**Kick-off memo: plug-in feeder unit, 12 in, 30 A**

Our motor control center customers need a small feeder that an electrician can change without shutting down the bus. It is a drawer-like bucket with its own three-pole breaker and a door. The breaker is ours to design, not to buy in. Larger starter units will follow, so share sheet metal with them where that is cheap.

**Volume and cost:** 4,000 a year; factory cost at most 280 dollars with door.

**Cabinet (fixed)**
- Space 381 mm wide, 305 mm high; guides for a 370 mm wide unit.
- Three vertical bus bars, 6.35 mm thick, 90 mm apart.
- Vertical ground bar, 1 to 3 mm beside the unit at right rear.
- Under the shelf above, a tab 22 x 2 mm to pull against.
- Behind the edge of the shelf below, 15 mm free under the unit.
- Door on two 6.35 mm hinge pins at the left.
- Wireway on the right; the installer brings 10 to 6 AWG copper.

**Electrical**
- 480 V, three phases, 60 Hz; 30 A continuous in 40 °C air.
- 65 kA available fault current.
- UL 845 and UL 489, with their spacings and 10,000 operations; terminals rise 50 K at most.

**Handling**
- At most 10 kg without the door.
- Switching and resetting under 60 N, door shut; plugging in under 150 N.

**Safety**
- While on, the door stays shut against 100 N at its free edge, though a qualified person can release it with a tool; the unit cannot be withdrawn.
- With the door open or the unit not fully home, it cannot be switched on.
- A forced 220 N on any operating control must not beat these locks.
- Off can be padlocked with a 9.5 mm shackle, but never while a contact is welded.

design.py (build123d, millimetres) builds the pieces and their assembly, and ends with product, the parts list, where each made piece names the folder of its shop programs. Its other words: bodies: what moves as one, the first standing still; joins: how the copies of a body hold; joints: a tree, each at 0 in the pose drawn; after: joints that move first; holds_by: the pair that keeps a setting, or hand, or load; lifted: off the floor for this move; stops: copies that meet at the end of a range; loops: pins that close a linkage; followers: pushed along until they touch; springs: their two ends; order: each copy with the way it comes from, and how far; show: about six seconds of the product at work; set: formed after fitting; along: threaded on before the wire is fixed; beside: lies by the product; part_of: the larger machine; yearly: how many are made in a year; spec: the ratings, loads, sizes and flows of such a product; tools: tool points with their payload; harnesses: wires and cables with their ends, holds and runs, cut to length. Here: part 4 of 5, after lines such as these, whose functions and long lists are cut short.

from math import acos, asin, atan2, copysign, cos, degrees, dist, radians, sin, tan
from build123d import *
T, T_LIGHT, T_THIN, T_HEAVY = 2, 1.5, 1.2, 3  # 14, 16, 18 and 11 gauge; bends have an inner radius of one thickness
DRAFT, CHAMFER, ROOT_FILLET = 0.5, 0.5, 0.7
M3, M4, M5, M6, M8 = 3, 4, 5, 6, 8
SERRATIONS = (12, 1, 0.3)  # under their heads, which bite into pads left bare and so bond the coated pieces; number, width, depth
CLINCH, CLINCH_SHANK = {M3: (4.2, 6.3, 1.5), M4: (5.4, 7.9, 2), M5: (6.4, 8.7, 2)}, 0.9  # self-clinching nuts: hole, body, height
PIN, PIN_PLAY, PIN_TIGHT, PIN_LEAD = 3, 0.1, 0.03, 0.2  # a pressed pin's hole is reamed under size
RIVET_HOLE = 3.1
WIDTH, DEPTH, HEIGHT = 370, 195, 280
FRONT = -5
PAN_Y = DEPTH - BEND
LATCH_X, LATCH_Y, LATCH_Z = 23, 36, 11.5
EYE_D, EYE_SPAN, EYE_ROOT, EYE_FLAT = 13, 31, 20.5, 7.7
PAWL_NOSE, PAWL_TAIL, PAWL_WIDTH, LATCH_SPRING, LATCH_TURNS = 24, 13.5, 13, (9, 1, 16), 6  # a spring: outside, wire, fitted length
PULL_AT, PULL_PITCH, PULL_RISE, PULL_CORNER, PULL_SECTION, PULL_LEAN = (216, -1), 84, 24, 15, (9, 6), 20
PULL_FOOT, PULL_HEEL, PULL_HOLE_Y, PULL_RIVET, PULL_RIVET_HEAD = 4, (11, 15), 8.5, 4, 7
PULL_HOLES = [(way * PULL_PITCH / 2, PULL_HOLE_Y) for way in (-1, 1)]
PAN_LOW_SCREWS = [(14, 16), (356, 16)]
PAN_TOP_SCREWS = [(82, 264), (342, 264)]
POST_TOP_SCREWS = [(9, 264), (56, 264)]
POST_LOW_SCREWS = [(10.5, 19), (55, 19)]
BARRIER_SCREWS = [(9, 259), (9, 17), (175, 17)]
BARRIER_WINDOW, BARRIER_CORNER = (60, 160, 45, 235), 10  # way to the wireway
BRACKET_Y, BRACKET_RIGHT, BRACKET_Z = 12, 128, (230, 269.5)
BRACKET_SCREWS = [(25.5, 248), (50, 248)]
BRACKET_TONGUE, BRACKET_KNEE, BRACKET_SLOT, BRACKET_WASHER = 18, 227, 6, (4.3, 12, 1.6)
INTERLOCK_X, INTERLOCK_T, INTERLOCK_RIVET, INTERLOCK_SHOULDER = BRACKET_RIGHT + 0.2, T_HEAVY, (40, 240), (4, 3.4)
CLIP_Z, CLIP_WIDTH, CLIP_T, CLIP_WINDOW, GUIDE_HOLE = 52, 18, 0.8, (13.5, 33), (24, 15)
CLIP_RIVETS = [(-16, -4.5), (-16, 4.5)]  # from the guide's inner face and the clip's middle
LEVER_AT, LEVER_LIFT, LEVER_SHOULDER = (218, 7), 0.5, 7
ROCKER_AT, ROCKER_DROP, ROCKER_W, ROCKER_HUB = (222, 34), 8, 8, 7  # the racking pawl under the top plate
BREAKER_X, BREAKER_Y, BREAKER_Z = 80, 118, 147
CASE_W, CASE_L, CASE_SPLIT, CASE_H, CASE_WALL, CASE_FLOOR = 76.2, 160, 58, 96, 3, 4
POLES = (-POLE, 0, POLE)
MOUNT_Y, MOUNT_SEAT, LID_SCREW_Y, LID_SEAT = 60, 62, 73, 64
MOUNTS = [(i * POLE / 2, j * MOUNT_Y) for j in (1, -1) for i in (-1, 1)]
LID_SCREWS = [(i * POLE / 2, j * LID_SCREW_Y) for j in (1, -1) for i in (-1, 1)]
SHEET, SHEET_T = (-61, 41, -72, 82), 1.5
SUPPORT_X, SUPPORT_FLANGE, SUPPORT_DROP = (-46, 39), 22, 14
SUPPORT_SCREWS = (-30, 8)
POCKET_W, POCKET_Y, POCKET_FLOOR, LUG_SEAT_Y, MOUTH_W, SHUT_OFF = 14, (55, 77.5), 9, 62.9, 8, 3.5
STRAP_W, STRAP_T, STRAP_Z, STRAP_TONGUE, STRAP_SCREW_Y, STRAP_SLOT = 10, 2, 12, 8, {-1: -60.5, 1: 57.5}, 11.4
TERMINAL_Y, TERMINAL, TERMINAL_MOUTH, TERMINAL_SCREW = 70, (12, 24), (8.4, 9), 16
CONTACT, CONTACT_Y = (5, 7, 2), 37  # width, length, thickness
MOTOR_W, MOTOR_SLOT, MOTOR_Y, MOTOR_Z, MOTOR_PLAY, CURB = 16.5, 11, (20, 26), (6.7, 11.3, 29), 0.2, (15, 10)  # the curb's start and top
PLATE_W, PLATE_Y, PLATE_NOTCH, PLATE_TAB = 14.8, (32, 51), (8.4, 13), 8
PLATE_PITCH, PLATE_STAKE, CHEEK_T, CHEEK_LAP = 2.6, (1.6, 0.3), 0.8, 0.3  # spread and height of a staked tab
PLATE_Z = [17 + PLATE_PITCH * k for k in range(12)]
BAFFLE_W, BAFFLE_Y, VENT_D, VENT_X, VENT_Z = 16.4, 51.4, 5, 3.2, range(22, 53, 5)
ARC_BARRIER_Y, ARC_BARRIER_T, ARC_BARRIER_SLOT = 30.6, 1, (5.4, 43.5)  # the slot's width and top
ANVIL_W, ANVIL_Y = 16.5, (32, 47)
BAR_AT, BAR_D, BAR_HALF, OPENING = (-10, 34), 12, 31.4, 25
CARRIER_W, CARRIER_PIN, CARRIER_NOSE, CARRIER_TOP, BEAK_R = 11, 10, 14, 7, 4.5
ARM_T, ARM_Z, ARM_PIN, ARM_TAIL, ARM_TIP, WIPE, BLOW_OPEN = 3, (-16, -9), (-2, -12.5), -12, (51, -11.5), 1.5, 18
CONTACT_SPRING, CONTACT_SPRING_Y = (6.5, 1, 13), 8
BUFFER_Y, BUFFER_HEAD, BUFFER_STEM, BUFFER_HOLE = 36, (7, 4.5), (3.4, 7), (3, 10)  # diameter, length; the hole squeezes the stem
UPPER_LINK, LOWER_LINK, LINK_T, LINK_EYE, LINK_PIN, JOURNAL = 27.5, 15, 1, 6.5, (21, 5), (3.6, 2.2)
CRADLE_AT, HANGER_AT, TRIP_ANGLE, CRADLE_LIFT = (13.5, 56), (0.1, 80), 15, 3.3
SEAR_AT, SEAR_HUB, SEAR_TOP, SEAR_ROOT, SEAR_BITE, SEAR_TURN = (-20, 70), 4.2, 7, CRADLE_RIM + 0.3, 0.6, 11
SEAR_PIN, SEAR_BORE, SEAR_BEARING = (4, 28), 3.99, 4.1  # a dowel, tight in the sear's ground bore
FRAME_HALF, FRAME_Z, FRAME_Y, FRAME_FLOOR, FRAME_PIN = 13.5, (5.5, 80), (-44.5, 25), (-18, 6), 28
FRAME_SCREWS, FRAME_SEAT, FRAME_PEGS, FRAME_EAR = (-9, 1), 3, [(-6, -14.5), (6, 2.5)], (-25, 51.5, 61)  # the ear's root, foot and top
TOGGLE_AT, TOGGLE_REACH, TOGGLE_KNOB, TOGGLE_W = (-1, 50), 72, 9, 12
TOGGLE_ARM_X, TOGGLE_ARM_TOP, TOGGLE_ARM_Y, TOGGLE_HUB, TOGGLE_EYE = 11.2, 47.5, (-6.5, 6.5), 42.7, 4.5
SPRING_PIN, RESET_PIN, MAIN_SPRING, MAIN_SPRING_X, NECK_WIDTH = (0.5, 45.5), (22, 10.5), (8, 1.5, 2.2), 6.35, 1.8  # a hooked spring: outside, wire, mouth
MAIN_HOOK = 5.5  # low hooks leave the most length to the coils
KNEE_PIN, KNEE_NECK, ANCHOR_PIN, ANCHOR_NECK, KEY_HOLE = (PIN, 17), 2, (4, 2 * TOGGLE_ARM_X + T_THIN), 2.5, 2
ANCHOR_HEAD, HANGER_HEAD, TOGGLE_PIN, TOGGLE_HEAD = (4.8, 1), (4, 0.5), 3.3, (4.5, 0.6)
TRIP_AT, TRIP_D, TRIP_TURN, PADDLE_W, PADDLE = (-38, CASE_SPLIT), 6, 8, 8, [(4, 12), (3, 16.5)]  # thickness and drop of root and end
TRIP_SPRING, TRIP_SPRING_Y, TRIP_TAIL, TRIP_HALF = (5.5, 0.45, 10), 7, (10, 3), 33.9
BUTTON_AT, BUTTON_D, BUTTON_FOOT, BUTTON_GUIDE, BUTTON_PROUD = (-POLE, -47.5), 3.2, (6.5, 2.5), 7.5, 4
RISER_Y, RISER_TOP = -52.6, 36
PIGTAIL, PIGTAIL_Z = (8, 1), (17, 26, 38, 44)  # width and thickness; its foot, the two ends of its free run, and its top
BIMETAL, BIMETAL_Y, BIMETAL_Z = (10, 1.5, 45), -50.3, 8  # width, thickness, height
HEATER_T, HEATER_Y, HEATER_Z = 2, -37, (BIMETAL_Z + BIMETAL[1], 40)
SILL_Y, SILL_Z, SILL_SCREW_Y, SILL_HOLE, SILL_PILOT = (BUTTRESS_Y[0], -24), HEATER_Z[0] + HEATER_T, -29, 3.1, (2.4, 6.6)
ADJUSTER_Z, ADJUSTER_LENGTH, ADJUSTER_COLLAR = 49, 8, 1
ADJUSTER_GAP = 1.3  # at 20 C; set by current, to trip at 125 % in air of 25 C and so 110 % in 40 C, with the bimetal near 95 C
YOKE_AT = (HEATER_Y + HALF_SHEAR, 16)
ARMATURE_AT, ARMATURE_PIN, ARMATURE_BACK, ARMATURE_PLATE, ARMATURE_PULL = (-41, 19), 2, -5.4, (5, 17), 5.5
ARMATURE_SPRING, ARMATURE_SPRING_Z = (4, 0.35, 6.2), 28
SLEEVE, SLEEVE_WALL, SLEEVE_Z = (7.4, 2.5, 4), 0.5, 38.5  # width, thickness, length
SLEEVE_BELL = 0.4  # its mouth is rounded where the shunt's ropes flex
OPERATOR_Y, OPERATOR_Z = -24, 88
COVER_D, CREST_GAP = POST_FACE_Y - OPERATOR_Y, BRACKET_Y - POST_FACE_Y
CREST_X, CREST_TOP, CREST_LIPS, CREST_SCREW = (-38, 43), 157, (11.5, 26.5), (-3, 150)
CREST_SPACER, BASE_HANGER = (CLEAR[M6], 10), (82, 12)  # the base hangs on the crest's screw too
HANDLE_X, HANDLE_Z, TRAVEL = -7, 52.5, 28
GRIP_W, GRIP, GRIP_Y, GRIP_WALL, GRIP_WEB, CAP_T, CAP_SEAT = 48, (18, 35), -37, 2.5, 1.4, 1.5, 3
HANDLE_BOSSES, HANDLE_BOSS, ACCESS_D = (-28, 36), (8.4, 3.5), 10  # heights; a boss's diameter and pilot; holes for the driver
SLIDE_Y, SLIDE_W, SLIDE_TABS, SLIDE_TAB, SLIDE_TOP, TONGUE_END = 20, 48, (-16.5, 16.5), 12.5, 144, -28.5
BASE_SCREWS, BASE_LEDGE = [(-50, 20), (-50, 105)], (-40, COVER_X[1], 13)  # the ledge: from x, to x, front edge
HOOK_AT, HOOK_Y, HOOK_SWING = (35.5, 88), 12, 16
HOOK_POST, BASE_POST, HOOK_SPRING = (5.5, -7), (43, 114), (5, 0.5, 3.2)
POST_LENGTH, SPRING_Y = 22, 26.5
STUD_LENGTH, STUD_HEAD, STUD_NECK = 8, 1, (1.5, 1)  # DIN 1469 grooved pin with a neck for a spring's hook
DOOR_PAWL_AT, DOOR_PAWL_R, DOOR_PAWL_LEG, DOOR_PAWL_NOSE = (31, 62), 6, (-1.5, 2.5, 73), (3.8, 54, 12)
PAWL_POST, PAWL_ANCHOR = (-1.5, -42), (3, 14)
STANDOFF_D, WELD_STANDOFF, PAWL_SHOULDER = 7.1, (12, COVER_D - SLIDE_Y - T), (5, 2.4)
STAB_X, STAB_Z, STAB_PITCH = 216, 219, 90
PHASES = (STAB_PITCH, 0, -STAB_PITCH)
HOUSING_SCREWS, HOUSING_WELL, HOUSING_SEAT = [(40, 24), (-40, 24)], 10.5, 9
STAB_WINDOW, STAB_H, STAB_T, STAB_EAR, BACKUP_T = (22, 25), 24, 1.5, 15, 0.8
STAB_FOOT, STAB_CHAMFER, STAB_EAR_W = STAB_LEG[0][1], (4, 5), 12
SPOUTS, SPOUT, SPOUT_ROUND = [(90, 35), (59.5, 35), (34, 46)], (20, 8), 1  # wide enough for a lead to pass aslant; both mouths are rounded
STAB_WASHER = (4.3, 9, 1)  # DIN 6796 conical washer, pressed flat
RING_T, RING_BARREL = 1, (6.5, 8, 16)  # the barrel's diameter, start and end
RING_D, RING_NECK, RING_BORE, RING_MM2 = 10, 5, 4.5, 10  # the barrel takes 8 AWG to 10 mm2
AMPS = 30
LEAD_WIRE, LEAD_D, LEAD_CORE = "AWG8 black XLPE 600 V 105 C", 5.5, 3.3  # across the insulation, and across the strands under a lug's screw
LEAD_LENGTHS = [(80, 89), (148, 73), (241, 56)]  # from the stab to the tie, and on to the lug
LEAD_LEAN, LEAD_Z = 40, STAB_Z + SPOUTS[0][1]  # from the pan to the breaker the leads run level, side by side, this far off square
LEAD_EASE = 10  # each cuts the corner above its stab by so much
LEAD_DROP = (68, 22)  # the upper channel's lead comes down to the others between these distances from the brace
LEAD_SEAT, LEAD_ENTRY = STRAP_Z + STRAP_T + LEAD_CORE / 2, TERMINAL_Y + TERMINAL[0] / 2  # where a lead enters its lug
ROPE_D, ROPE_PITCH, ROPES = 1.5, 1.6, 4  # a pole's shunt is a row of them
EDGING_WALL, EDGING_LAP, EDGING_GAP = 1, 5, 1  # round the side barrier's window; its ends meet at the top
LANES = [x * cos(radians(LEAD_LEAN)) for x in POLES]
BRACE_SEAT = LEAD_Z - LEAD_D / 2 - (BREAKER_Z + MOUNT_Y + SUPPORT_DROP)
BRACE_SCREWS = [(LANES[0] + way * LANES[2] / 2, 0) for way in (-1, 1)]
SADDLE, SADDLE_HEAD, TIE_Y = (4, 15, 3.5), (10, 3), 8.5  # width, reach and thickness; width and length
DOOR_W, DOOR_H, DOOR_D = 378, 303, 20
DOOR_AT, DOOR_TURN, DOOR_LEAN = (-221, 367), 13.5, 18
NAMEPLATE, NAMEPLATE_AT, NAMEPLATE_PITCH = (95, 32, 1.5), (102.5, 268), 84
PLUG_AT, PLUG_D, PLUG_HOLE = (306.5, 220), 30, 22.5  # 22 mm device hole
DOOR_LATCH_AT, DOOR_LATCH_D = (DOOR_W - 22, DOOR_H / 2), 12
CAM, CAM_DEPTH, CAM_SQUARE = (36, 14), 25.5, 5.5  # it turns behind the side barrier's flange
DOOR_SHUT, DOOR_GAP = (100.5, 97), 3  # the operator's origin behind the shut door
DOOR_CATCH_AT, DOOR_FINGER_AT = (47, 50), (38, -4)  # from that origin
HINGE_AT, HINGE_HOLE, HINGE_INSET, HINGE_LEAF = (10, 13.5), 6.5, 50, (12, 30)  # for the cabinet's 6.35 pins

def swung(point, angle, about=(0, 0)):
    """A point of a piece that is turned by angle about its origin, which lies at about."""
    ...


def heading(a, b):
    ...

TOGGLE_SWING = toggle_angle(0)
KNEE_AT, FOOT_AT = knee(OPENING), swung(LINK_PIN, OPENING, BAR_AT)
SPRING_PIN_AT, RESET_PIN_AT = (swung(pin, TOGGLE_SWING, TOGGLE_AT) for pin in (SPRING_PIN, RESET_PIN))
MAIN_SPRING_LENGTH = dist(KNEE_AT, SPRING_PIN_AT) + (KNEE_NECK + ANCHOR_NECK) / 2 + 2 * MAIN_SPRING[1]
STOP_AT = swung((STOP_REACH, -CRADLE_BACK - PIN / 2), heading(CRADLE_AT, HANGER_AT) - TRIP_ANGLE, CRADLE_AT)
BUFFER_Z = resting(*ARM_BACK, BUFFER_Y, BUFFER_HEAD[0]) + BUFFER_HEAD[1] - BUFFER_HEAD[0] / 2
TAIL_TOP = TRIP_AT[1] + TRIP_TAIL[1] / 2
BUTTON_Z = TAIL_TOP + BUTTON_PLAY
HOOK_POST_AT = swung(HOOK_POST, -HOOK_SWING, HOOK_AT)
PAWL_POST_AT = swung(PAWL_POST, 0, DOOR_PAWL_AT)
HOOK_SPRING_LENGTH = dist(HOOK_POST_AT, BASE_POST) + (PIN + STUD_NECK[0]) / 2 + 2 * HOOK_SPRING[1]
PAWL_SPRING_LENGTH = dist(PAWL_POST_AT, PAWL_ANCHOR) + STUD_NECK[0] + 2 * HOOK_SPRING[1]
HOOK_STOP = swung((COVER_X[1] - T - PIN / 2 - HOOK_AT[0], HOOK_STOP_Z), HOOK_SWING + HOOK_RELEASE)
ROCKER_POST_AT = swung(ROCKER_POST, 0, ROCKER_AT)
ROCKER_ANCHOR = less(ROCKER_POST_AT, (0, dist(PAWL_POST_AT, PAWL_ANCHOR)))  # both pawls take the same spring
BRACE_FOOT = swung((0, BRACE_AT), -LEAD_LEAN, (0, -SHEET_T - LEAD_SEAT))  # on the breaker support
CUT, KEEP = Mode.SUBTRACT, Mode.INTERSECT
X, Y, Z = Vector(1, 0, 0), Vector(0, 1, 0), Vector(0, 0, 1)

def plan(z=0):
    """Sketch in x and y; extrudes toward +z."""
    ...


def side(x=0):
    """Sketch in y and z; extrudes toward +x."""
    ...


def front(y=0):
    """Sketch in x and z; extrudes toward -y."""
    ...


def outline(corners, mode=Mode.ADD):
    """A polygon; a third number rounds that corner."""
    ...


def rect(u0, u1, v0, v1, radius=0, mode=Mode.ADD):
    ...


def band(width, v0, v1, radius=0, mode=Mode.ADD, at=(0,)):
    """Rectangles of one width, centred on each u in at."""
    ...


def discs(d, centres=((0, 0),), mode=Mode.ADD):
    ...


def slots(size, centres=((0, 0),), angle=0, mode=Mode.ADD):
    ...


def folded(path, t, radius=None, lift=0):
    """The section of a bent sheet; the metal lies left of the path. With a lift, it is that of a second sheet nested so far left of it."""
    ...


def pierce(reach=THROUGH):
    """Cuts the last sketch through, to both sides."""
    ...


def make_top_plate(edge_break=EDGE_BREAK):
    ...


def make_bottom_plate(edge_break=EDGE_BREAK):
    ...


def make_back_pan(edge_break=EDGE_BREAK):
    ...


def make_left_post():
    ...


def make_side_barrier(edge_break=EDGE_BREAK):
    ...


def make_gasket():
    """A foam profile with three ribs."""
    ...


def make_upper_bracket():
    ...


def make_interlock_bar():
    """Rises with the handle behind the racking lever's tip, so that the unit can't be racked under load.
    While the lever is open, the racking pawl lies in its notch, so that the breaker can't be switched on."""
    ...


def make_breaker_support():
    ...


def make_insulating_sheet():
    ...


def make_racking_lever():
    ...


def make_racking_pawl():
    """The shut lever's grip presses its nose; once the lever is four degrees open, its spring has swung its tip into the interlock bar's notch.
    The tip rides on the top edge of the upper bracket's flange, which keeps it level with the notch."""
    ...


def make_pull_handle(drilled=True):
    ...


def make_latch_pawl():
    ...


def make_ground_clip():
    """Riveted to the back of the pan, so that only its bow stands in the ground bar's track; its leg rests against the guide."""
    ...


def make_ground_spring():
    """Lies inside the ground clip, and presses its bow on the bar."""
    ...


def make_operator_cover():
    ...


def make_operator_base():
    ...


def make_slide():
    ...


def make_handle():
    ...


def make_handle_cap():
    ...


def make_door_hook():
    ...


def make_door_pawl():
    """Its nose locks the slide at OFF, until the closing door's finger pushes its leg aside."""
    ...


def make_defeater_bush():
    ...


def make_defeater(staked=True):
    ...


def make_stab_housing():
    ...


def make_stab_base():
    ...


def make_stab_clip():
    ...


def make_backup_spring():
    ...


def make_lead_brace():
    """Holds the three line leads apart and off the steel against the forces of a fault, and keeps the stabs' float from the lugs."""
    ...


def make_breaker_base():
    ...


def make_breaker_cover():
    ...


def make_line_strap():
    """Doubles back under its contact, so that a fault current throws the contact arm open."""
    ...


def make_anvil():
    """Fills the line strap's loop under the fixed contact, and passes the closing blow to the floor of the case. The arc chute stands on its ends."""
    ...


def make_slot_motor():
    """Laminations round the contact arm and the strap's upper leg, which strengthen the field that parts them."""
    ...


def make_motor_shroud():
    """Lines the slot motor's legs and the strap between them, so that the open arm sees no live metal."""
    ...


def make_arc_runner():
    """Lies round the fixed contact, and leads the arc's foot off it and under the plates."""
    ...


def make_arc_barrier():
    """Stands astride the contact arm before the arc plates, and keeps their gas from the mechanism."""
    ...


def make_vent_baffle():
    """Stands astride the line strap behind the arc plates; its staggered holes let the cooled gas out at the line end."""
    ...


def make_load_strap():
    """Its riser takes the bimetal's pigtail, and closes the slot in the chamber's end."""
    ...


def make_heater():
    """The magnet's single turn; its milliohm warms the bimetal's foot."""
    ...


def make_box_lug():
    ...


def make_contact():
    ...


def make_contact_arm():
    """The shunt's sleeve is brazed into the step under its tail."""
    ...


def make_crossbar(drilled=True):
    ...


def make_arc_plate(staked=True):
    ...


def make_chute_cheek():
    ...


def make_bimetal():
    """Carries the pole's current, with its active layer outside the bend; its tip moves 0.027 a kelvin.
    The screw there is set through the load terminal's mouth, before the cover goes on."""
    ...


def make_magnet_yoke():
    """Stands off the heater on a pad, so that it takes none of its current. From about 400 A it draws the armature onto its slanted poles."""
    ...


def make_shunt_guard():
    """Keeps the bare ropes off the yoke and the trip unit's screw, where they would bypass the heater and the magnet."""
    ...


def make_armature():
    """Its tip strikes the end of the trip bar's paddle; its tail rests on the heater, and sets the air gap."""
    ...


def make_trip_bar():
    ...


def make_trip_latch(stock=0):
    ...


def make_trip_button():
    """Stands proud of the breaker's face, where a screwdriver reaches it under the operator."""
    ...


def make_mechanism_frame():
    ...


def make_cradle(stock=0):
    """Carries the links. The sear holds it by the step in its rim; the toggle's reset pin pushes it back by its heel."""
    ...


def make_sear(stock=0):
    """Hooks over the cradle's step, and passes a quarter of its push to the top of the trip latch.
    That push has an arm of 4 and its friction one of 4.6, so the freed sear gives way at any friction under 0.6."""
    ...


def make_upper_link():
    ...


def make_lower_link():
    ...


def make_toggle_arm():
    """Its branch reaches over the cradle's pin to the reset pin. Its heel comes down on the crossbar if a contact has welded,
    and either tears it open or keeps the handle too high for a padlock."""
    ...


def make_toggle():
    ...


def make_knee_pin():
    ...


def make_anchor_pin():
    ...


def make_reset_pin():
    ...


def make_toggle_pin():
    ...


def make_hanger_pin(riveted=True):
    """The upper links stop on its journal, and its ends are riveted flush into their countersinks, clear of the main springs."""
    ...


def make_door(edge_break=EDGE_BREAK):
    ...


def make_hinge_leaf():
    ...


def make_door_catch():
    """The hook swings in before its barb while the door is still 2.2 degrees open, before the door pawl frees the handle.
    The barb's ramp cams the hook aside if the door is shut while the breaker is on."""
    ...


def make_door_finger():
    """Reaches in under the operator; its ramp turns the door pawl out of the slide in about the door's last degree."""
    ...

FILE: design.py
def make_door_cam():
    with BuildPart() as cam:
        with BuildSketch():
            slots(CAM, [((CAM[0] - CAM[1]) / 2, 0)])
            Rectangle(CAM_SQUARE + 0.1, CAM_SQUARE + 0.1, mode=CUT)
        extrude(amount=-T_HEAVY)
    return cam.part


def make_nameplate():
    with BuildPart() as plate:
        with BuildSketch(front()):
            RectangleRounded(*NAMEPLATE[:2], 1)
            discs(RIVET_HOLE, [(way * NAMEPLATE_PITCH / 2, 0) for way in (-1, 1)], CUT)
        extrude(amount=NAMEPLATE[2])
    return plate.part


# ---- Coil springs, at their fitted lengths
def coil(outer, wire, length):
    with BuildPart() as spring:
        with BuildSketch():
            discs(outer)
            discs(outer - 2 * wire, mode=CUT)
        extrude(amount=length)
    return spring.part


def hooked_coil(outer, wire, mouth, length, neck=None):
    """An extension spring; the length is measured over its hooks, which go on pins along x. A low hook stands only neck high, and ends short of a half turn."""
    mean, eye = (outer - wire) / 2, outer / 2
    neck = neck or eye + mouth
    tip = swung((-mean, 0), degrees(asin((eye + mouth - neck) / (eye - wire))), (0, eye))
    with BuildPart() as spring:
        with Locations((0, 0, neck)):
            add(coil(outer, wire, length - 2 * neck))
        for end, way in ((0, 1), (length, -1)):
            with BuildLine(side()) as hook:
                Line((mean, end + way * (neck + wire)), (mean, end + way * eye))
                ThreePointArc((mean, end + way * eye), (0, end + way * wire / 2), (tip[0], end + way * tip[1]))
            with BuildSketch(plan(end + way * (neck + wire))):
                discs(wire - 0.02, [(0, mean)])
            sweep(path=hook.line)
    return spring.part


def make_latch_spring():
    outer, wire, length = LATCH_SPRING
    with BuildPart() as spring:
        with BuildLine() as turns:
            Helix((length - wire) / LATCH_TURNS, length - wire, (outer - wire) / 2, (0, 0, wire / 2))
        with BuildSketch(Plane(turns.line @ 0, z_dir=turns.line % 0)):
            discs(wire)
        sweep(path=turns.line, is_frenet=True)
    return spring.part


def make_hook_spring():
    return hooked_coil(*HOOK_SPRING, HOOK_SPRING_LENGTH)


def make_pawl_spring():
    return hooked_coil(*HOOK_SPRING, PAWL_SPRING_LENGTH)


def make_main_spring():
    return hooked_coil(*MAIN_SPRING, MAIN_SPRING_LENGTH, MAIN_HOOK)


def make_contact_spring():
    return coil(*CONTACT_SPRING)


def make_armature_spring():
    return coil(*ARMATURE_SPRING)


def make_trip_spring():
    return coil(*TRIP_SPRING)


# ---- Bought parts
def turned(section):
    """A round part from its half section, radius and z."""
    with BuildPart() as part:
        with BuildSketch(front()):
            outline(section)
        revolve(axis=Axis.Z)
    return part.part


def shank(d, length):
    return [(0, -length), (d * 0.38, -length), (d / 2, d * 0.12 - length), (d / 2, 0)]


def slotted(part, top, width, depth):
    with BuildPart() as screw:
        add(part)
        with BuildSketch(plan(top)):
            Rectangle(30, width, rotation=60)
        pierce(depth)
    return screw.part


def socketed(part, top, flats, depth):
    with BuildPart() as screw:
        add(part)
        with BuildSketch(plan(top)):
            RegularPolygon(flats / 2, 6, major_radius=False)
        pierce(depth)
    return screw.part


def make_washer_head_screw(length):
    with BuildPart() as screw:
        add(turned(shank(M5, length) + [(5.25, 0), (5.25, 1), (0, 1)]))
        with BuildSketch():
            RegularPolygon(4, 6, major_radius=False)
        extrude(amount=4.2)
        with BuildSketch():
            with PolarLocations(M5, SERRATIONS[0]):
                Rectangle(3, SERRATIONS[1])
        pierce(SERRATIONS[2])
    return slotted(screw.part, 4.2, 1.2, 1.6)


def make_pan_screw(d, length, head, height, tapping=False):
    body = [(0, -length), (d / 10, -length), (d / 2, 0.8 * d - length), (d / 2, 0)] if tapping else shank(d, length)
    with BuildPart() as screw:
        add(turned(body + [(head / 2, 0), (head / 2, height, height / 2), (0, height)]))
        with BuildSketch(plan(height)):
            Rectangle(d, d / 5)
            Rectangle(d / 5, d)
        pierce(height * 0.6)
    return screw.part


def make_cap_screw(length):
    return socketed(turned(shank(M4, length) + [(3.5, 0), (3.5, 4, 0.4), (0, 4)]), 4, 3, 2.2)


def make_set_screw(d, length):
    return socketed(turned(shank(d, length) + [(0, 0)]), 0, d / 2, d / 2)


def make_latch_screw():
    return slotted(turned(shank(M6, 50) + [(5, 0), (5, 3.9, 1), (0, 3.9)]), 3.9, 1.6, 1.6)


def make_pivot_screw():
    r = LEVER_SHOULDER / 2
    return slotted(turned(shank(M5, 13)[:3] + [(M5 / 2, -4), (r, -4), (r, 0), (5.5, 0), (5.5, 2.7, 0.6), (0, 2.7)]), 2.7, 1.2, 1.3)


def make_lock_nut():
    with BuildPart() as nut:
        with BuildSketch():
            RegularPolygon(4, 6, major_radius=False)
        extrude(amount=4.7)
        with BuildSketch():
            discs(7.5)
        extrude(amount=6.2)
        Hole(M5 / 2)
    return nut.part


def make_clinch_nut(d):
    r, (shank_d, body, height) = d / 2, CLINCH[d]
    return turned([(r, -CLINCH_SHANK), (shank_d / 2, -CLINCH_SHANK), (shank_d / 2, 0), (body / 2, 0), (body / 2, height), (r, height)])


def make_washer(bore, outer, t):
    return turned([(bore / 2, 0), (outer / 2, 0), (outer / 2, t), (bore / 2, t)])


def make_dowel(d, length):
    c = d / 10
    return turned([(0, 0), (d / 2 - c, 0), (d / 2, c), (d / 2, length - c), (d / 2 - c, length), (0, length)])


def make_rivet(d, grip):
    r, h = 0.875 * d, 0.6 * d
    return turned([(0, h), (r, h, 0.95 * h), (r, 0), (d / 2, 0), (d / 2, -grip), (r, -grip), (r, -grip - h, 0.95 * h), (0, -grip - h)])


def make_pull_rivet():
    r, head, grip = PULL_RIVET / 2, PULL_RIVET_HEAD / 2, T + PULL_FOOT
    return turned([(0, 0), (head, 0), (r, r - head), (r, -grip), (head, -grip), (head, -grip - 1, 0.8), (r - 0.6, -grip - 1, 0.8),
                   (r - 0.6, 1 - grip), (0, 1 - grip)])


def make_guide_rivet():
    r, (shoulder, length) = PIN / 2, INTERLOCK_SHOULDER
    return turned([(0, length + 2), (4.5, length + 2, 1.5), (4.5, length), (shoulder / 2, length), (shoulder / 2, 0), (r, 0), (r, -T),
                   (r + 1, -T), (r + 1, -T - 1.2, 1), (0, -T - 1.2)])


def make_spring_post():
    return turned(shank(PIN, POST_LENGTH) + [(PIN, 0), (PIN, 2, CHAMFER), (0, 2)])


def make_spring_stud():
    r, neck, width = PIN / 2, STUD_NECK[0] / 2, STUD_NECK[1]
    return turned(shank(PIN, STUD_LENGTH - STUD_HEAD)[:3] + [(r, -width), (neck, -width), (neck, 0), (r, 0), (r, STUD_HEAD, CHAMFER), (0, STUD_HEAD)])


def make_weld_standoff():
    (d, height), r = WELD_STANDOFF, M4 / 2
    return turned([(r, -T), (STANDOFF_D / 2, -T), (STANDOFF_D / 2, 0), (d / 2, 0), (d / 2, height), (r, height)])


def make_pawl_screw():
    shoulder, length = PAWL_SHOULDER
    section = shank(M4, length + 6)[:3] + [(M4 / 2, -length), (shoulder / 2, -length), (shoulder / 2, 0), (4.5, 0), (4.5, 2.5, 0.6), (0, 2.5)]
    return slotted(turned(section), 2.5, 1, 1.2)


def make_ring_terminal():
    d, y0, y1 = RING_BARREL
    with BuildPart() as terminal:
        with BuildSketch():
            discs(RING_D)
            band(RING_NECK, 0, y0 + 1)
            discs(4.3, mode=CUT)
        extrude(amount=-RING_T)
        with BuildSketch(front(y0)):
            discs(d, [(0, -d / 2 - PIN_PLAY)])
        extrude(amount=y0 - y1)
        with BuildSketch(front(y1)):
            discs(RING_BORE, [(0, -d / 2 - PIN_PLAY)])
        pierce(y1 - y0)
    return terminal.part


def make_window_edging():
    """A channel round the side barrier's window, over which the load cables are drawn."""
    y0, y1, z0, z1 = BARRIER_WINDOW
    with BuildPart() as edging:
        for inset, proud, mode in ((EDGING_WALL, EDGING_WALL, Mode.ADD), (0, 0, CUT)):
            with BuildSketch(side(proud)):
                for grow, way in ((EDGING_LAP, Mode.ADD), (-inset, CUT)):
                    rect(y0 - grow, y1 + grow, z0 - grow, z1 + grow, BARRIER_CORNER + grow, way)
                band(EDGING_GAP, (z0 + z1) / 2, HEIGHT, mode=CUT, at=[(y0 + y1) / 2])
            extrude(amount=-T_THIN - 2 * proud, mode=mode)
    return edging.part


def make_braid_sleeve():
    width, thickness, length = SLEEVE
    with BuildPart() as sleeve:
        with BuildSketch():
            slots((width, thickness))
        extrude(amount=length)
        with BuildSketch(plan(SLEEVE_WALL)):
            slots((width - 2 * SLEEVE_WALL, ROPE_D))
        extrude(amount=length, mode=CUT)
        fillet(sleeve.edges(Select.LAST).group_by(Axis.Z)[-1], SLEEVE_BELL)
    return sleeve.part


def make_pigtail():
    """Flat braid from the load strap to the bimetal's top; it lies slack between its brazed ends."""
    (width, t), (foot, low, high, top) = PIGTAIL, PIGTAIL_Z
    with BuildPart() as flat_braid:
        with BuildSketch(side()):
            folded([(RISER_Y + t, foot), (RISER_Y + t, low), (BIMETAL_Y, high), (BIMETAL_Y, top)], t, 10 * t)
        extrude(amount=width / 2, both=True)
    return flat_braid.part


def make_arm_buffer():
    (d, height), (stem, length) = BUFFER_HEAD, BUFFER_STEM
    return turned([(0, -height), (d / 2, -height, d / 2 - 0.01), (d / 2, 0), (stem / 2, 0), (stem / 2, length, CHAMFER), (0, length)])

def make_hole_plug():
    r = PLUG_HOLE / 2
    return turned([(0, 2), (r - 2, 2), (r - 1, 3), (PLUG_D / 2, 3, 2), (PLUG_D / 2, 0), (r, 0), (r, -T), (r + 0.4, -T), (r - 0.4, -8),
                   (r - 1.5, -8), (r - 1.5, 0), (0, 0)])


def make_door_latch_body():
    r = DOOR_LATCH_D / 2
    return turned([(4.05, 1.5), (9, 1.5, 1), (9, 0), (r, 0), (r, 0.1 - CAM_DEPTH), (4.05, 0.1 - CAM_DEPTH)])


def make_door_latch_spindle():
    with BuildPart() as spindle:
        add(turned([(0, 5), (7, 5, 2), (7, 1.5), (4, 1.5), (4, -CAM_DEPTH), (0, -CAM_DEPTH)]))
        with BuildSketch(plan(-CAM_DEPTH)):
            Rectangle(CAM_SQUARE, CAM_SQUARE)
        extrude(amount=0.2 - T_HEAVY)
        with BuildSketch(plan(-CAM_DEPTH)):
            discs(M4)
        pierce(8)
    return slotted(spindle.part, 5, 1.6, 2)


def make_door_latch_nut():
    with BuildPart() as nut:
        with BuildSketch():
            RegularPolygon(9, 6, major_radius=False)
            discs(DOOR_LATCH_D, mode=CUT)
        extrude(amount=6)
    return nut.part


# ---- Places of the modules
OPERATOR = Pos(BREAKER_X, OPERATOR_Y, OPERATOR_Z)
BREAKER = Pos(BREAKER_X, BREAKER_Y, BREAKER_Z) * Rot(90, 0, 0)
STABS = Location(Plane((STAB_X, PAN_Y + T, STAB_Z), x_dir=-X, z_dir=Y))
SUPPORTS = [Pos(BREAKER_X, BREAKER_Y + SHEET_T, BREAKER_Z + z + SUPPORT_DROP) for z in (MOUNT_Y, -MOUNT_Y)]
BRACE = SUPPORTS[0] * Pos(*BRACE_FOOT) * Rot(0, 0, -LEAD_LEAN)
LEVER = Pos(*LEVER_AT, HEIGHT)
DOOR = Pos(*DOOR_AT, DOOR_D * sin(radians(DOOR_LEAN))) * Rot(0, 0, DOOR_TURN) * Rot(-DOOR_LEAN, 0, 0)


def aim(at, way):
    """Stands a part's z axis on a point, along a way."""
    return Location(Plane(at, z_dir=way))


def inside(at, x=0, angle=0):
    """A place in the breaker's side view, x across it."""
    return BREAKER * Pos(x, *at) * Rot(angle, 0, 0)


def across(at, length, x=0):
    """The place of a pin that lies across the breaker, centred on x."""
    return BREAKER * aim((x - length / 2, *at), X)


def behind(at, y):
    """A place in the operator's front view, y behind its face."""
    return OPERATOR * Pos(at[0], y, at[1])


def pegged(at, way):
    """The place of a post in the operator, whose head points this way and keeps a spring's hook on."""
    return behind(at, SPRING_Y) * aim(way * HOOK_SPRING[1], way)


def strung(a, b, d):
    """The place of a spring between two posts of the operator; the first is d across."""
    return behind(a, SPRING_Y) * Rot(0, 90 - heading(a, b), 0) * Rot(0, 0, 90) * Pos(0, 0, -d / 2 - HOOK_SPRING[1])


def spot(place, *local):
    return list((place * Pos(*local or (0, 0, 0))).position)


def toward(place, way):
    return list((place * Pos(way)).position - place.position)


CROSSBAR = inside(BAR_AT, angle=OPENING)
HOOK = OPERATOR * Pos(HOOK_AT[0], 0, HOOK_AT[1]) * Rot(0, HOOK_SWING, 0)
DOOR_LATCH = DOOR * Pos(DOOR_LATCH_AT[0], 0, DOOR_LATCH_AT[1]) * Rot(90, 0, 0)
IN_DOOR = DOOR * Pos(DOOR_SHUT[0], T, DOOR_SHUT[1])
LATCH_FRONT = LATCH_Y - EYE_SPAN / 2
LATCH_SPRING_SEAT = aim((LATCH_X, LATCH_FRONT, LATCH_Z), Y)
HOOK_SPRING_SEAT, PAWL_SPRING_SEAT = strung(HOOK_POST_AT, BASE_POST, PIN), strung(PAWL_POST_AT, PAWL_ANCHOR, STUD_NECK[0])
ROCKER, ROCKER_SPRING_Z = Pos(*ROCKER_AT, HEIGHT - ROCKER_DROP), HEIGHT - STUD_LENGTH + STUD_HEAD + HOOK_SPRING[1]
ROCKER_SPRING_SEAT = Location(Plane((*ROCKER_POST_AT, ROCKER_SPRING_Z), x_dir=Z, z_dir=-Y)) * Pos(0, 0, -STUD_NECK[0] / 2 - HOOK_SPRING[1])
MAIN_SPRING_SEATS = [inside(KNEE_AT, way * MAIN_SPRING_X, heading(KNEE_AT, SPRING_PIN_AT) - 90) * Pos(0, 0, -KNEE_NECK / 2 - MAIN_SPRING[1])
                     for way in (-1, 1)]
CONTACT_SPRING_SEATS = [CROSSBAR * Pos(x, CONTACT_SPRING_Y, ARM_Z[1]) for x in POLES]
ARMATURE_SPRING_SEATS = [inside((HEATER_Y - HEATER_T, ARMATURE_SPRING_Z), x, 90) for x in POLES]
TRIP_SPRING_SEAT = inside((TRIP_AT[0] + TRIP_SPRING_Y, TAIL_TOP))
BUTTON = BREAKER * Pos(*BUTTON_AT, BUTTON_Z)
ARM_SLEEVES = [CROSSBAR * Pos(x, ARM_TAIL + SLEEVE[2], ARM_Z[0] + SLEEVE[1] / 2) * Rot(90, 0, 0) for x in POLES]
HEATER_SLEEVES = [inside((HEATER_Y, SLEEVE_Z), x, -90) for x in POLES]

if __name__ == "__main__":
    frame_screw, support, cap, leaf = make_washer_head_screw(10), make_breaker_support(), make_handle_cap(), make_hinge_leaf()
    stab_clip, backup_spring, ring_terminal = make_stab_clip(), make_backup_spring(), make_ring_terminal()
    line_strap, load_strap, box_lug, contact, contact_arm = make_line_strap(), make_load_strap(), make_box_lug(), make_contact(), make_contact_arm()
    arc_plate, cheek, bimetal, yoke, armature = make_arc_plate(), make_chute_cheek(), make_bimetal(), make_magnet_yoke(), make_armature()
    slot_motor, shroud, arc_runner, baffle, heater = make_slot_motor(), make_motor_shroud(), make_arc_runner(), make_vent_baffle(), make_heater()
    anvil, arc_barrier, pigtail, shunt_guard = make_anvil(), make_arc_barrier(), make_pigtail(), make_shunt_guard()
    boss_screw = make_pan_screw(4.2, 13, 8, 3.5, True)
    ends = [(x, way) for way in (1, -1) for x in POLES]
    adjuster_y = TRIP_AT[0] - PADDLE[0][0] - ADJUSTER_GAP - ADJUSTER_LENGTH
    lug_screw_z = STRAP_Z + STRAP_T + LEAD_CORE + TERMINAL_SCREW

    assembly = Compound(children=[
        Location() * make_bottom_plate(),  # Bottom plate-1
        Pos(0, 0, HEIGHT) * make_top_plate(),  # Top plate-1
        Pos(0, PAN_Y, 0) * make_back_pan(),  # Back pan-1
        Location() * make_left_post(),  # Left post-1
        Pos(WIDTH - T, 0, 0) * make_side_barrier(),  # Side barrier-1
        Pos(WIDTH - T, 0, 0) * make_window_edging(),  # Window edging-1
        Pos(WIDTH - T, FRONT, HEIGHT / 2) * make_gasket(),  # Gasket-1
        Location() * make_upper_bracket(),  # Upper bracket-1
        Location() * make_interlock_bar(),  # Interlock bar-1
        aim((BRACKET_RIGHT, *INTERLOCK_RIVET), X) * make_guide_rivet(),  # Guide rivet-1
        *[place * support for place in SUPPORTS],  # Breaker support
        *[BREAKER * aim((x, y, -SHEET_T - T), -Z) * make_clinch_nut(M4) for x, y in MOUNTS],  # Support nut
        BREAKER * Pos(0, 0, -SHEET_T) * make_insulating_sheet(),  # Insulating sheet-1
        *[aim((x, PAN_Y, z), -Y) * frame_screw for x, z in PAN_LOW_SCREWS + PAN_TOP_SCREWS],  # Frame screw
        *[aim((0, y, z), -X) * frame_screw for y, z in POST_LOW_SCREWS + POST_TOP_SCREWS],  # Frame screw
        *[aim((T, y, z), -X) * frame_screw for y, z in BRACKET_SCREWS],  # Frame screw
        *[aim((WIDTH, y, z), X) * frame_screw for y, z in BARRIER_SCREWS],  # Frame screw
        *[aim((BREAKER_X + x, PAN_Y + T, BREAKER_Z + z), Y) * frame_screw for z in (MOUNT_Y, -MOUNT_Y) for x in SUPPORT_SCREWS],  # Frame screw
        Pos(WIDTH - T, PAN_Y, CLIP_Z) * make_ground_clip(),  # Ground clip-1
        Pos(WIDTH - T, PAN_Y, CLIP_Z) * make_ground_spring(),  # Ground spring-1
        *[aim((WIDTH - T + x, PAN_Y, CLIP_Z + z), -Y) * make_rivet(3, T + 2 * CLIP_T) for x, z in CLIP_RIVETS],  # Ground rivet
        Pos(*PULL_AT, T) * make_pull_handle(),  # Pull handle-1
        *[Pos(*PULL_AT) * aim((*at, 0), -Z) * make_pull_rivet() for at in PULL_HOLES],  # Pull rivet
        aim((LATCH_X, LATCH_FRONT - T, LATCH_Z), -Y) * make_latch_screw(),  # Latch screw-1
        LATCH_SPRING_SEAT * make_latch_spring(),  # Latch spring-1
        Pos(LATCH_X, LATCH_FRONT + LATCH_SPRING[2], LATCH_Z) * make_latch_pawl(),  # Latch pawl-1
        LEVER * make_washer(7.2, 14, LEVER_LIFT),  # Thrust washer-1
        LEVER * Pos(0, 0, LEVER_LIFT) * make_racking_lever(),  # Racking lever-1
        LEVER * Pos(0, 0, LEVER_LIFT + T_HEAVY) * make_washer(7.2, 11, 0.5),  # Wave washer-1
        LEVER * Pos(0, 0, LEVER_LIFT + T_HEAVY + 0.5) * make_pivot_screw(),  # Pivot screw-1
        LEVER * aim((0, 0, -T), -Z) * make_lock_nut(),  # Pivot nut-1
        Pos(*ROCKER_AT, HEIGHT) * Rot(180, 0, 0) * make_washer(M4, STANDOFF_D, ROCKER_DROP),  # Racking standoff-1
        ROCKER * make_racking_pawl(),  # Racking pawl-1

        OPERATOR * make_operator_cover(),  # Operator cover-1
        OPERATOR * make_operator_base(),  # Operator base-1
        *[OPERATOR * aim((x, COVER_D - T, z), -Y) * make_pan_screw(M4, 8, 8, 3.1) for x, z in BASE_SCREWS],  # Base screw
        *[OPERATOR * aim((x, COVER_D + T, z), Y) * make_clinch_nut(M4) for x, z in BASE_SCREWS],  # Base nut
        OPERATOR * aim((CREST_SCREW[0], COVER_D - T, CREST_SCREW[1]), -Y) * make_washer_head_screw(16),  # Operator screw-1
        OPERATOR * aim((CREST_SCREW[0], COVER_D + T, CREST_SCREW[1]), Y) * make_washer(*CREST_SPACER, CREST_GAP - T),  # Crest spacer-1
        OPERATOR * Pos(0, SLIDE_Y, 0) * make_slide(),  # Slide-1
        OPERATOR * Pos(HANDLE_X, 0, HANDLE_Z) * make_handle(),  # Handle-1
        *[OPERATOR * Pos(HANDLE_X, GRIP_Y, HANDLE_Z) * Rot(0, 0, turn) * Pos(GRIP_W / 2, 0, 0) * cap for turn in (180, 0)],  # Handle cap
        *[OPERATOR * aim((HANDLE_X, SLIDE_Y + T, HANDLE_Z + z), Y) * boss_screw for z in HANDLE_BOSSES],  # Handle screw
        HOOK * make_defeater_bush(),  # Defeater bush-1
        HOOK * Rot(0, -HOOK_SWING, 0) * make_defeater(),  # Defeater-1
        HOOK * Pos(0, HOOK_Y, 0) * make_door_hook(),  # Door hook-1
        pegged(HOOK_POST_AT, Y) * make_spring_post(),  # Spring post-1
        HOOK * aim((HOOK_STOP[0], HOOK_Y + T, HOOK_STOP[1]), -Y) * make_dowel(PIN, STUD_LENGTH),  # Hook stop-1
        HOOK_SPRING_SEAT * make_hook_spring(),  # Hook spring-1
        behind(DOOR_PAWL_AT, SLIDE_Y) * make_door_pawl(),  # Door pawl-1
        behind(DOOR_PAWL_AT, COVER_D) * Rot(90, 0, 0) * make_weld_standoff(),  # Pawl standoff-1
        behind(DOOR_PAWL_AT, SLIDE_Y + T - PAWL_SHOULDER[1]) * Rot(90, 0, 0) * make_pawl_screw(),  # Pawl screw-1
        ROCKER * aim((0, 0, -PAWL_SHOULDER[1]), -Z) * make_pawl_screw(),  # Pawl screw-2
        *[pegged(at, way) * make_spring_stud() for at, way in ((PAWL_POST_AT, Y), (PAWL_ANCHOR, -Y), (BASE_POST, -Y))],  # Spring stud
        *[Pos(*at, ROCKER_SPRING_Z) * aim(way * HOOK_SPRING[1], way) * make_spring_stud() for at, way in ((ROCKER_POST_AT, Z), (ROCKER_ANCHOR, -Z))],  # Spring stud
        *[seat * make_pawl_spring() for seat in (PAWL_SPRING_SEAT, ROCKER_SPRING_SEAT)],  # Pawl spring

        STABS * make_stab_housing(),  # Stab housing-1
        STABS * make_stab_base(),  # Stab base-1
        *[STABS * Pos(x, 0, 0) * stab_clip for x in PHASES],  # Stab clip
        *[STABS * Pos(x, 0, 0) * backup_spring for x in PHASES],  # Backup spring
        *[STABS * Pos(x, 0, STAB_FOOT + STAB_T) * Rot(0, 180, 0) * ring_terminal for x in PHASES],  # Ring terminal
        *[STABS * Pos(x, 0, STAB_FOOT + STAB_T + RING_T) * make_washer(*STAB_WASHER) for x in PHASES],  # Stab washer
        *[STABS * aim((x, 0, STAB_FOOT - BACKUP_T), -Z) * make_rivet(4, BACKUP_T + STAB_T + RING_T + STAB_WASHER[2]) for x in PHASES],  # Stab rivet
        *[STABS * Pos(x, y, HOUSING_SEAT) * make_pan_screw(M5, 16, 9.5, 3.7) for x, y in HOUSING_SCREWS],  # Housing screw
        *[STABS * aim((x, y, -T), -Z) * make_clinch_nut(M5) for x, y in HOUSING_SCREWS],  # Housing nut
        BRACE * make_lead_brace(),  # Lead brace-1
        *[BRACE * aim((*at, -T), -Z) * boss_screw for at in BRACE_SCREWS],  # Brace screw

        BREAKER * make_breaker_base(),  # Breaker base-1
        BREAKER * make_breaker_cover(),  # Breaker cover-1
        *[BREAKER * Pos(x, y, MOUNT_SEAT) * make_cap_screw(70) for x, y in MOUNTS[2:]],  # Mounting screw
        *[BREAKER * Pos(x, y, CASE_H + T) * make_washer(*BRACKET_WASHER) for x, y in MOUNTS[:2]],  # Bracket washer
        *[BREAKER * Pos(x, y, CASE_H + T + BRACKET_WASHER[2]) * make_pan_screw(M4, 110, 8, 3.1) for x, y in MOUNTS[:2]],  # Bracket screw
        *[BREAKER * Pos(x, y, LID_SEAT) * make_pan_screw(3.5, 16, 6.6, 2.9, True) for x, y in LID_SCREWS],  # Cover screw
        *[inside((0, 0), x) * line_strap for x in POLES],  # Line strap
        *[inside((ANVIL_Y[0], 0), x) * anvil for x in POLES],  # Anvil
        *[inside((MOTOR_Y[0], 0), x) * slot_motor for x in POLES],  # Slot motor
        *[inside((0, 0), x) * shroud for x in POLES],  # Motor shroud
        *[inside((0, STRAP_Z + STRAP_T), x) * arc_runner for x in POLES],  # Arc runner
        *[inside((BAFFLE_Y, 0), x) * baffle for x in POLES],  # Vent baffle
        *[inside((ARC_BARRIER_Y, 0), x) * arc_barrier for x in POLES],  # Arc barrier
        *[inside((0, STRAP_Z), x) * load_strap for x in POLES],  # Load strap
        *[inside((0, 0), x) * heater for x in POLES],  # Heater
        *[inside((STRAP_SCREW_Y[way], STRAP_Z + STRAP_T), x) * make_pan_screw(3.5, 9.5, 6.6, 2.9, True) for x, way in ends],  # Strap screw
        *[inside((way * TERMINAL_Y, POCKET_FLOOR), x) * box_lug for x, way in ends],  # Box lug
        *[inside((way * TERMINAL_Y, lug_screw_z), x) * make_set_screw(M8, TERMINAL_SCREW) for x, way in ends],  # Lug screw
        *[inside((CONTACT_Y, STRAP_Z + STRAP_T), x) * contact for x in POLES],  # Contact
        *[CROSSBAR * Pos(x, CONTACT_Y - BAR_AT[0], ARM_Z[0] - WIPE - CONTACT[2]) * contact for x in POLES],  # Contact
        *[CROSSBAR * Pos(x, 0, 0) * contact_arm for x in POLES],  # Contact arm
        *[seat * make_contact_spring() for seat in CONTACT_SPRING_SEATS],  # Contact spring
        CROSSBAR * make_crossbar(),  # Crossbar-1
        *[across(swung(ARM_PIN, OPENING, BAR_AT), CARRIER_PIN, x) * make_dowel(PIN, CARRIER_PIN) for x in POLES],  # Crossbar pin
        across(FOOT_AT, CARRIER_PIN) * make_dowel(PIN, CARRIER_PIN),  # Crossbar pin-4
        *[inside((BUFFER_Y, BUFFER_Z), x) * make_arm_buffer() for x in POLES],  # Arm buffer
        *[inside((PLATE_Y[0], z), x) * arc_plate for x in POLES for z in PLATE_Z],  # Arc plate
        *[inside((PLATE_Y[0], 0), x + way * (PLATE_W + CHEEK_T) / 2) * cheek for x in POLES for way in (-1, 1)],  # Chute cheek
        *[inside((BIMETAL_Y, BIMETAL_Z), x) * bimetal for x in POLES],  # Bimetal
        *[inside((0, 0), x) * pigtail for x in POLES],  # Pigtail
        *[inside((SILL_SCREW_Y, SILL_Z), x) * make_pan_screw(2.9, 9.5, 5.5, 2.4, True) for x in POLES],  # Trip unit screw
        *[place * make_braid_sleeve() for place in ARM_SLEEVES + HEATER_SLEEVES],  # Braid sleeve
        *[inside((adjuster_y, ADJUSTER_Z), x, 90) * make_set_screw(M3, ADJUSTER_LENGTH) for x in POLES],  # Calibration screw
        *[inside(YOKE_AT, x) * yoke for x in POLES],  # Magnet yoke
        *[inside((0, 0), x) * shunt_guard for x in POLES],  # Shunt guard
        *[inside(ARMATURE_AT, x) * armature for x in POLES],  # Armature
        *[across(ARMATURE_AT, 16, x) * make_dowel(ARMATURE_PIN, 16) for x in POLES],  # Armature pin
        *[seat * make_armature_spring() for seat in ARMATURE_SPRING_SEATS],  # Armature spring
        inside(TRIP_AT) * make_trip_bar(),  # Trip bar-1
        inside(TRIP_AT) * make_trip_latch(),  # Trip latch-1
        TRIP_SPRING_SEAT * make_trip_spring(),  # Trip spring-1
        BUTTON * make_trip_button(),  # Trip button-1
        BREAKER * make_mechanism_frame(),  # Mechanism frame-1
        *[inside((y, FRAME_SEAT), angle=180) * make_pan_screw(M3, 6, 5.6, 2.4) for y in FRAME_SCREWS],  # Mechanism screw
        *[inside((y, FRAME_Z[0] + T_LIGHT)) * make_clinch_nut(M3) for y in FRAME_SCREWS],  # Mechanism nut
        *[across(at, FRAME_PIN) * make_dowel(PIN, FRAME_PIN) for at in (CRADLE_AT, STOP_AT)],  # Frame pin
        across(SEAR_AT, SEAR_PIN[1]) * make_dowel(*SEAR_PIN),  # Sear pin-1

        inside(SEAR_AT) * make_sear(),  # Sear-1
        inside(CRADLE_AT) * make_cradle(),  # Cradle-1
        across(HANGER_AT, 0) * make_hanger_pin(),  # Hanger pin-1
        *[inside(HANGER_AT, 0, heading(HANGER_AT, KNEE_AT)) * Rot(0, turn, 0) * Pos((JOURNAL[1] + LINK_T) / 2, 0, 0) * make_upper_link() for turn in (180, 0)],  # Upper link
        across(KNEE_AT, KNEE_PIN[1]) * make_knee_pin(),  # Knee pin-1
        inside(KNEE_AT, angle=heading(KNEE_AT, FOOT_AT)) * make_lower_link(),  # Lower link-1
        *[inside(TOGGLE_AT, way * TOGGLE_ARM_X, TOGGLE_SWING) * make_toggle_arm() for way in (-1, 1)],  # Toggle arm
        *[BREAKER * aim((way * (FRAME_HALF + TOGGLE_HEAD[1]), *TOGGLE_AT), -way * X) * make_toggle_pin() for way in (-1, 1)],  # Toggle pin
        inside(TOGGLE_AT, angle=TOGGLE_SWING) * make_toggle(),  # Toggle-1
        across(SPRING_PIN_AT, ANCHOR_PIN[1] + 2 * ANCHOR_HEAD[1]) * make_anchor_pin(),  # Anchor pin-1
        across(RESET_PIN_AT, ANCHOR_PIN[1]) * make_reset_pin(),  # Reset pin-1
        *[seat * make_main_spring() for seat in MAIN_SPRING_SEATS],  # Main spring

        DOOR * make_door(),  # Door-1
        DOOR * Pos(NAMEPLATE_AT[0], 0, NAMEPLATE_AT[1]) * make_nameplate(),  # Nameplate-1
        *[DOOR * aim((NAMEPLATE_AT[0] + way * NAMEPLATE_PITCH / 2, T, NAMEPLATE_AT[1]), Y) * make_rivet(3, T + NAMEPLATE[2]) for way in (-1, 1)],  # Nameplate rivet
        DOOR * aim((PLUG_AT[0], 0, PLUG_AT[1]), -Y) * make_hole_plug(),  # Hole plug-1
        IN_DOOR * Pos(DOOR_CATCH_AT[0], 0, DOOR_CATCH_AT[1]) * make_door_catch(),  # Door catch-1
        IN_DOOR * Pos(DOOR_FINGER_AT[0], 0, DOOR_FINGER_AT[1]) * make_door_finger(),  # Door finger-1
        *[DOOR * Pos(HINGE_AT[0], T, z) * Rot(0, turn, 0) * leaf for z, turn in ((HINGE_INSET, 180), (DOOR_H - HINGE_INSET, 0))],  # Hinge leaf
        DOOR_LATCH * make_door_latch_body(),  # Door latch body-1
        DOOR_LATCH * make_door_latch_spindle(),  # Door latch spindle-1
        DOOR_LATCH * aim((0, 0, -T), -Z) * make_door_latch_nut(),  # Door latch nut-1
        DOOR_LATCH * Pos(0, 0, -CAM_DEPTH) * make_door_cam(),  # Door cam-1
        DOOR_LATCH * aim((0, 0, -CAM_DEPTH - T_HEAVY), -Z) * make_pan_screw(M4, 8, 8, 3.1),  # Cam screw-1
    ])


# ---- Product
def copies(name, *numbers):
    return [f"{name}-{n}" for n in numbers]


def first(*names):
    return [f"{name}-1" for name in names]


def made(material, finish, *names, **more):
    return {name: {"folder": name.lower().replace(" ", "_"), "material": material, "finish": finish, **more} for name in names}


def thread(male, d, pitch, start, end):
    return {"male": male, "d": d, "pitch": pitch, "from": [0, 0, -start], "to": [0, 0, -end]}


def bought_screw(name, d, pitch, length, finish="zinc steel", start=0):
    return {"bought": name, "material": "steel", "finish": finish, "threads": [thread(True, d, pitch, start, length)]}


def put(names, way=None, travel=30):
    step = {"put": [names] if isinstance(names, str) else names}
    return step if way is None else {**step, "from": list(way), "travel": travel}


def hinge(name, on, at, limits, **more):
    """A pivot across the breaker; the body has the joint's name."""
    return {"name": name, "type": "hinge", "on": on, "moves": name, "at": spot(at), "axis": list(X), "range": limits, **more}


def spring(copy, seat, length, fixed, moving):
    return {"copy": copy, "from": [fixed, spot(seat)], "to": [moving, spot(seat, 0, 0, length)]}


def line_lead(n):
    """From a stab's terminal up into its channel, aslant through its spout to the brace, and down into the line lug.
    It is laid with its stab; once the stab housing is on the pan, it is clamped in the lug and tied."""
    x, pole, lane, (_, channel), (to_tie, to_lug) = (sizes[n - 1] for sizes in (PHASES, POLES, LANES, SPOUTS, LEAD_LENGTHS))
    barrel_z = STAB_FOOT + STAB_T + PIN_PLAY + RING_BARREL[0] / 2
    level, higher = BRACE_SEAT + LEAD_D / 2, STAB_Z + channel - LEAD_Z
    over_stab, over_lug = Vector(spot(STABS, x, channel, barrel_z)), Vector(spot(BREAKER, pole, LEAD_Z - BREAKER_Z, LEAD_SEAT))
    slant, span = Vector(toward(BRACE, Y)), over_stab - over_lug
    turn = over_lug + slant * min(span.X / slant.X, span.Y / slant.Y) + higher * Z
    bend = [list(over_stab + way * LEAD_EASE) for way in (-Z, (turn - over_stab).normalized())]
    drop = [spot(BRACE, lane, y, z) for y, z in zip(LEAD_DROP, (level + higher, level)) if higher]
    stab = {"on": f"Stab clip-{n}", "drawn": f"Ring terminal-{n}", "by": "ring M4", "mm2": RING_MM2,
            "at": spot(STABS, x, RING_BARREL[2], barrel_z), "out": list(Z), "row": list(Y)}
    lug = {"on": f"Box lug-{n}", "by": "screw", "at": spot(BREAKER, pole, LEAD_ENTRY, LEAD_SEAT), "out": list(Z), "after": "Housing screw-1"}
    tie = {"tie": "Lead brace-1", "at": spot(BRACE, lane, TIE_Y, level), "along": list(-slant), "after": "Housing screw-1"}
    return {"name": f"Line lead L{n}", "after": f"@stab {n}", "ends": {"stab": stab, "lug": lug}, "holds": {"tie": tie},
            "runs": [{"via": ["stab", to_tie, *bend, list(turn), *drop, "tie", to_lug, list(over_lug), "lug"], "dressed": True}],
            "wires": [[f"L{n}", "stab.1", "lug.1", LEAD_WIRE, AMPS]]}
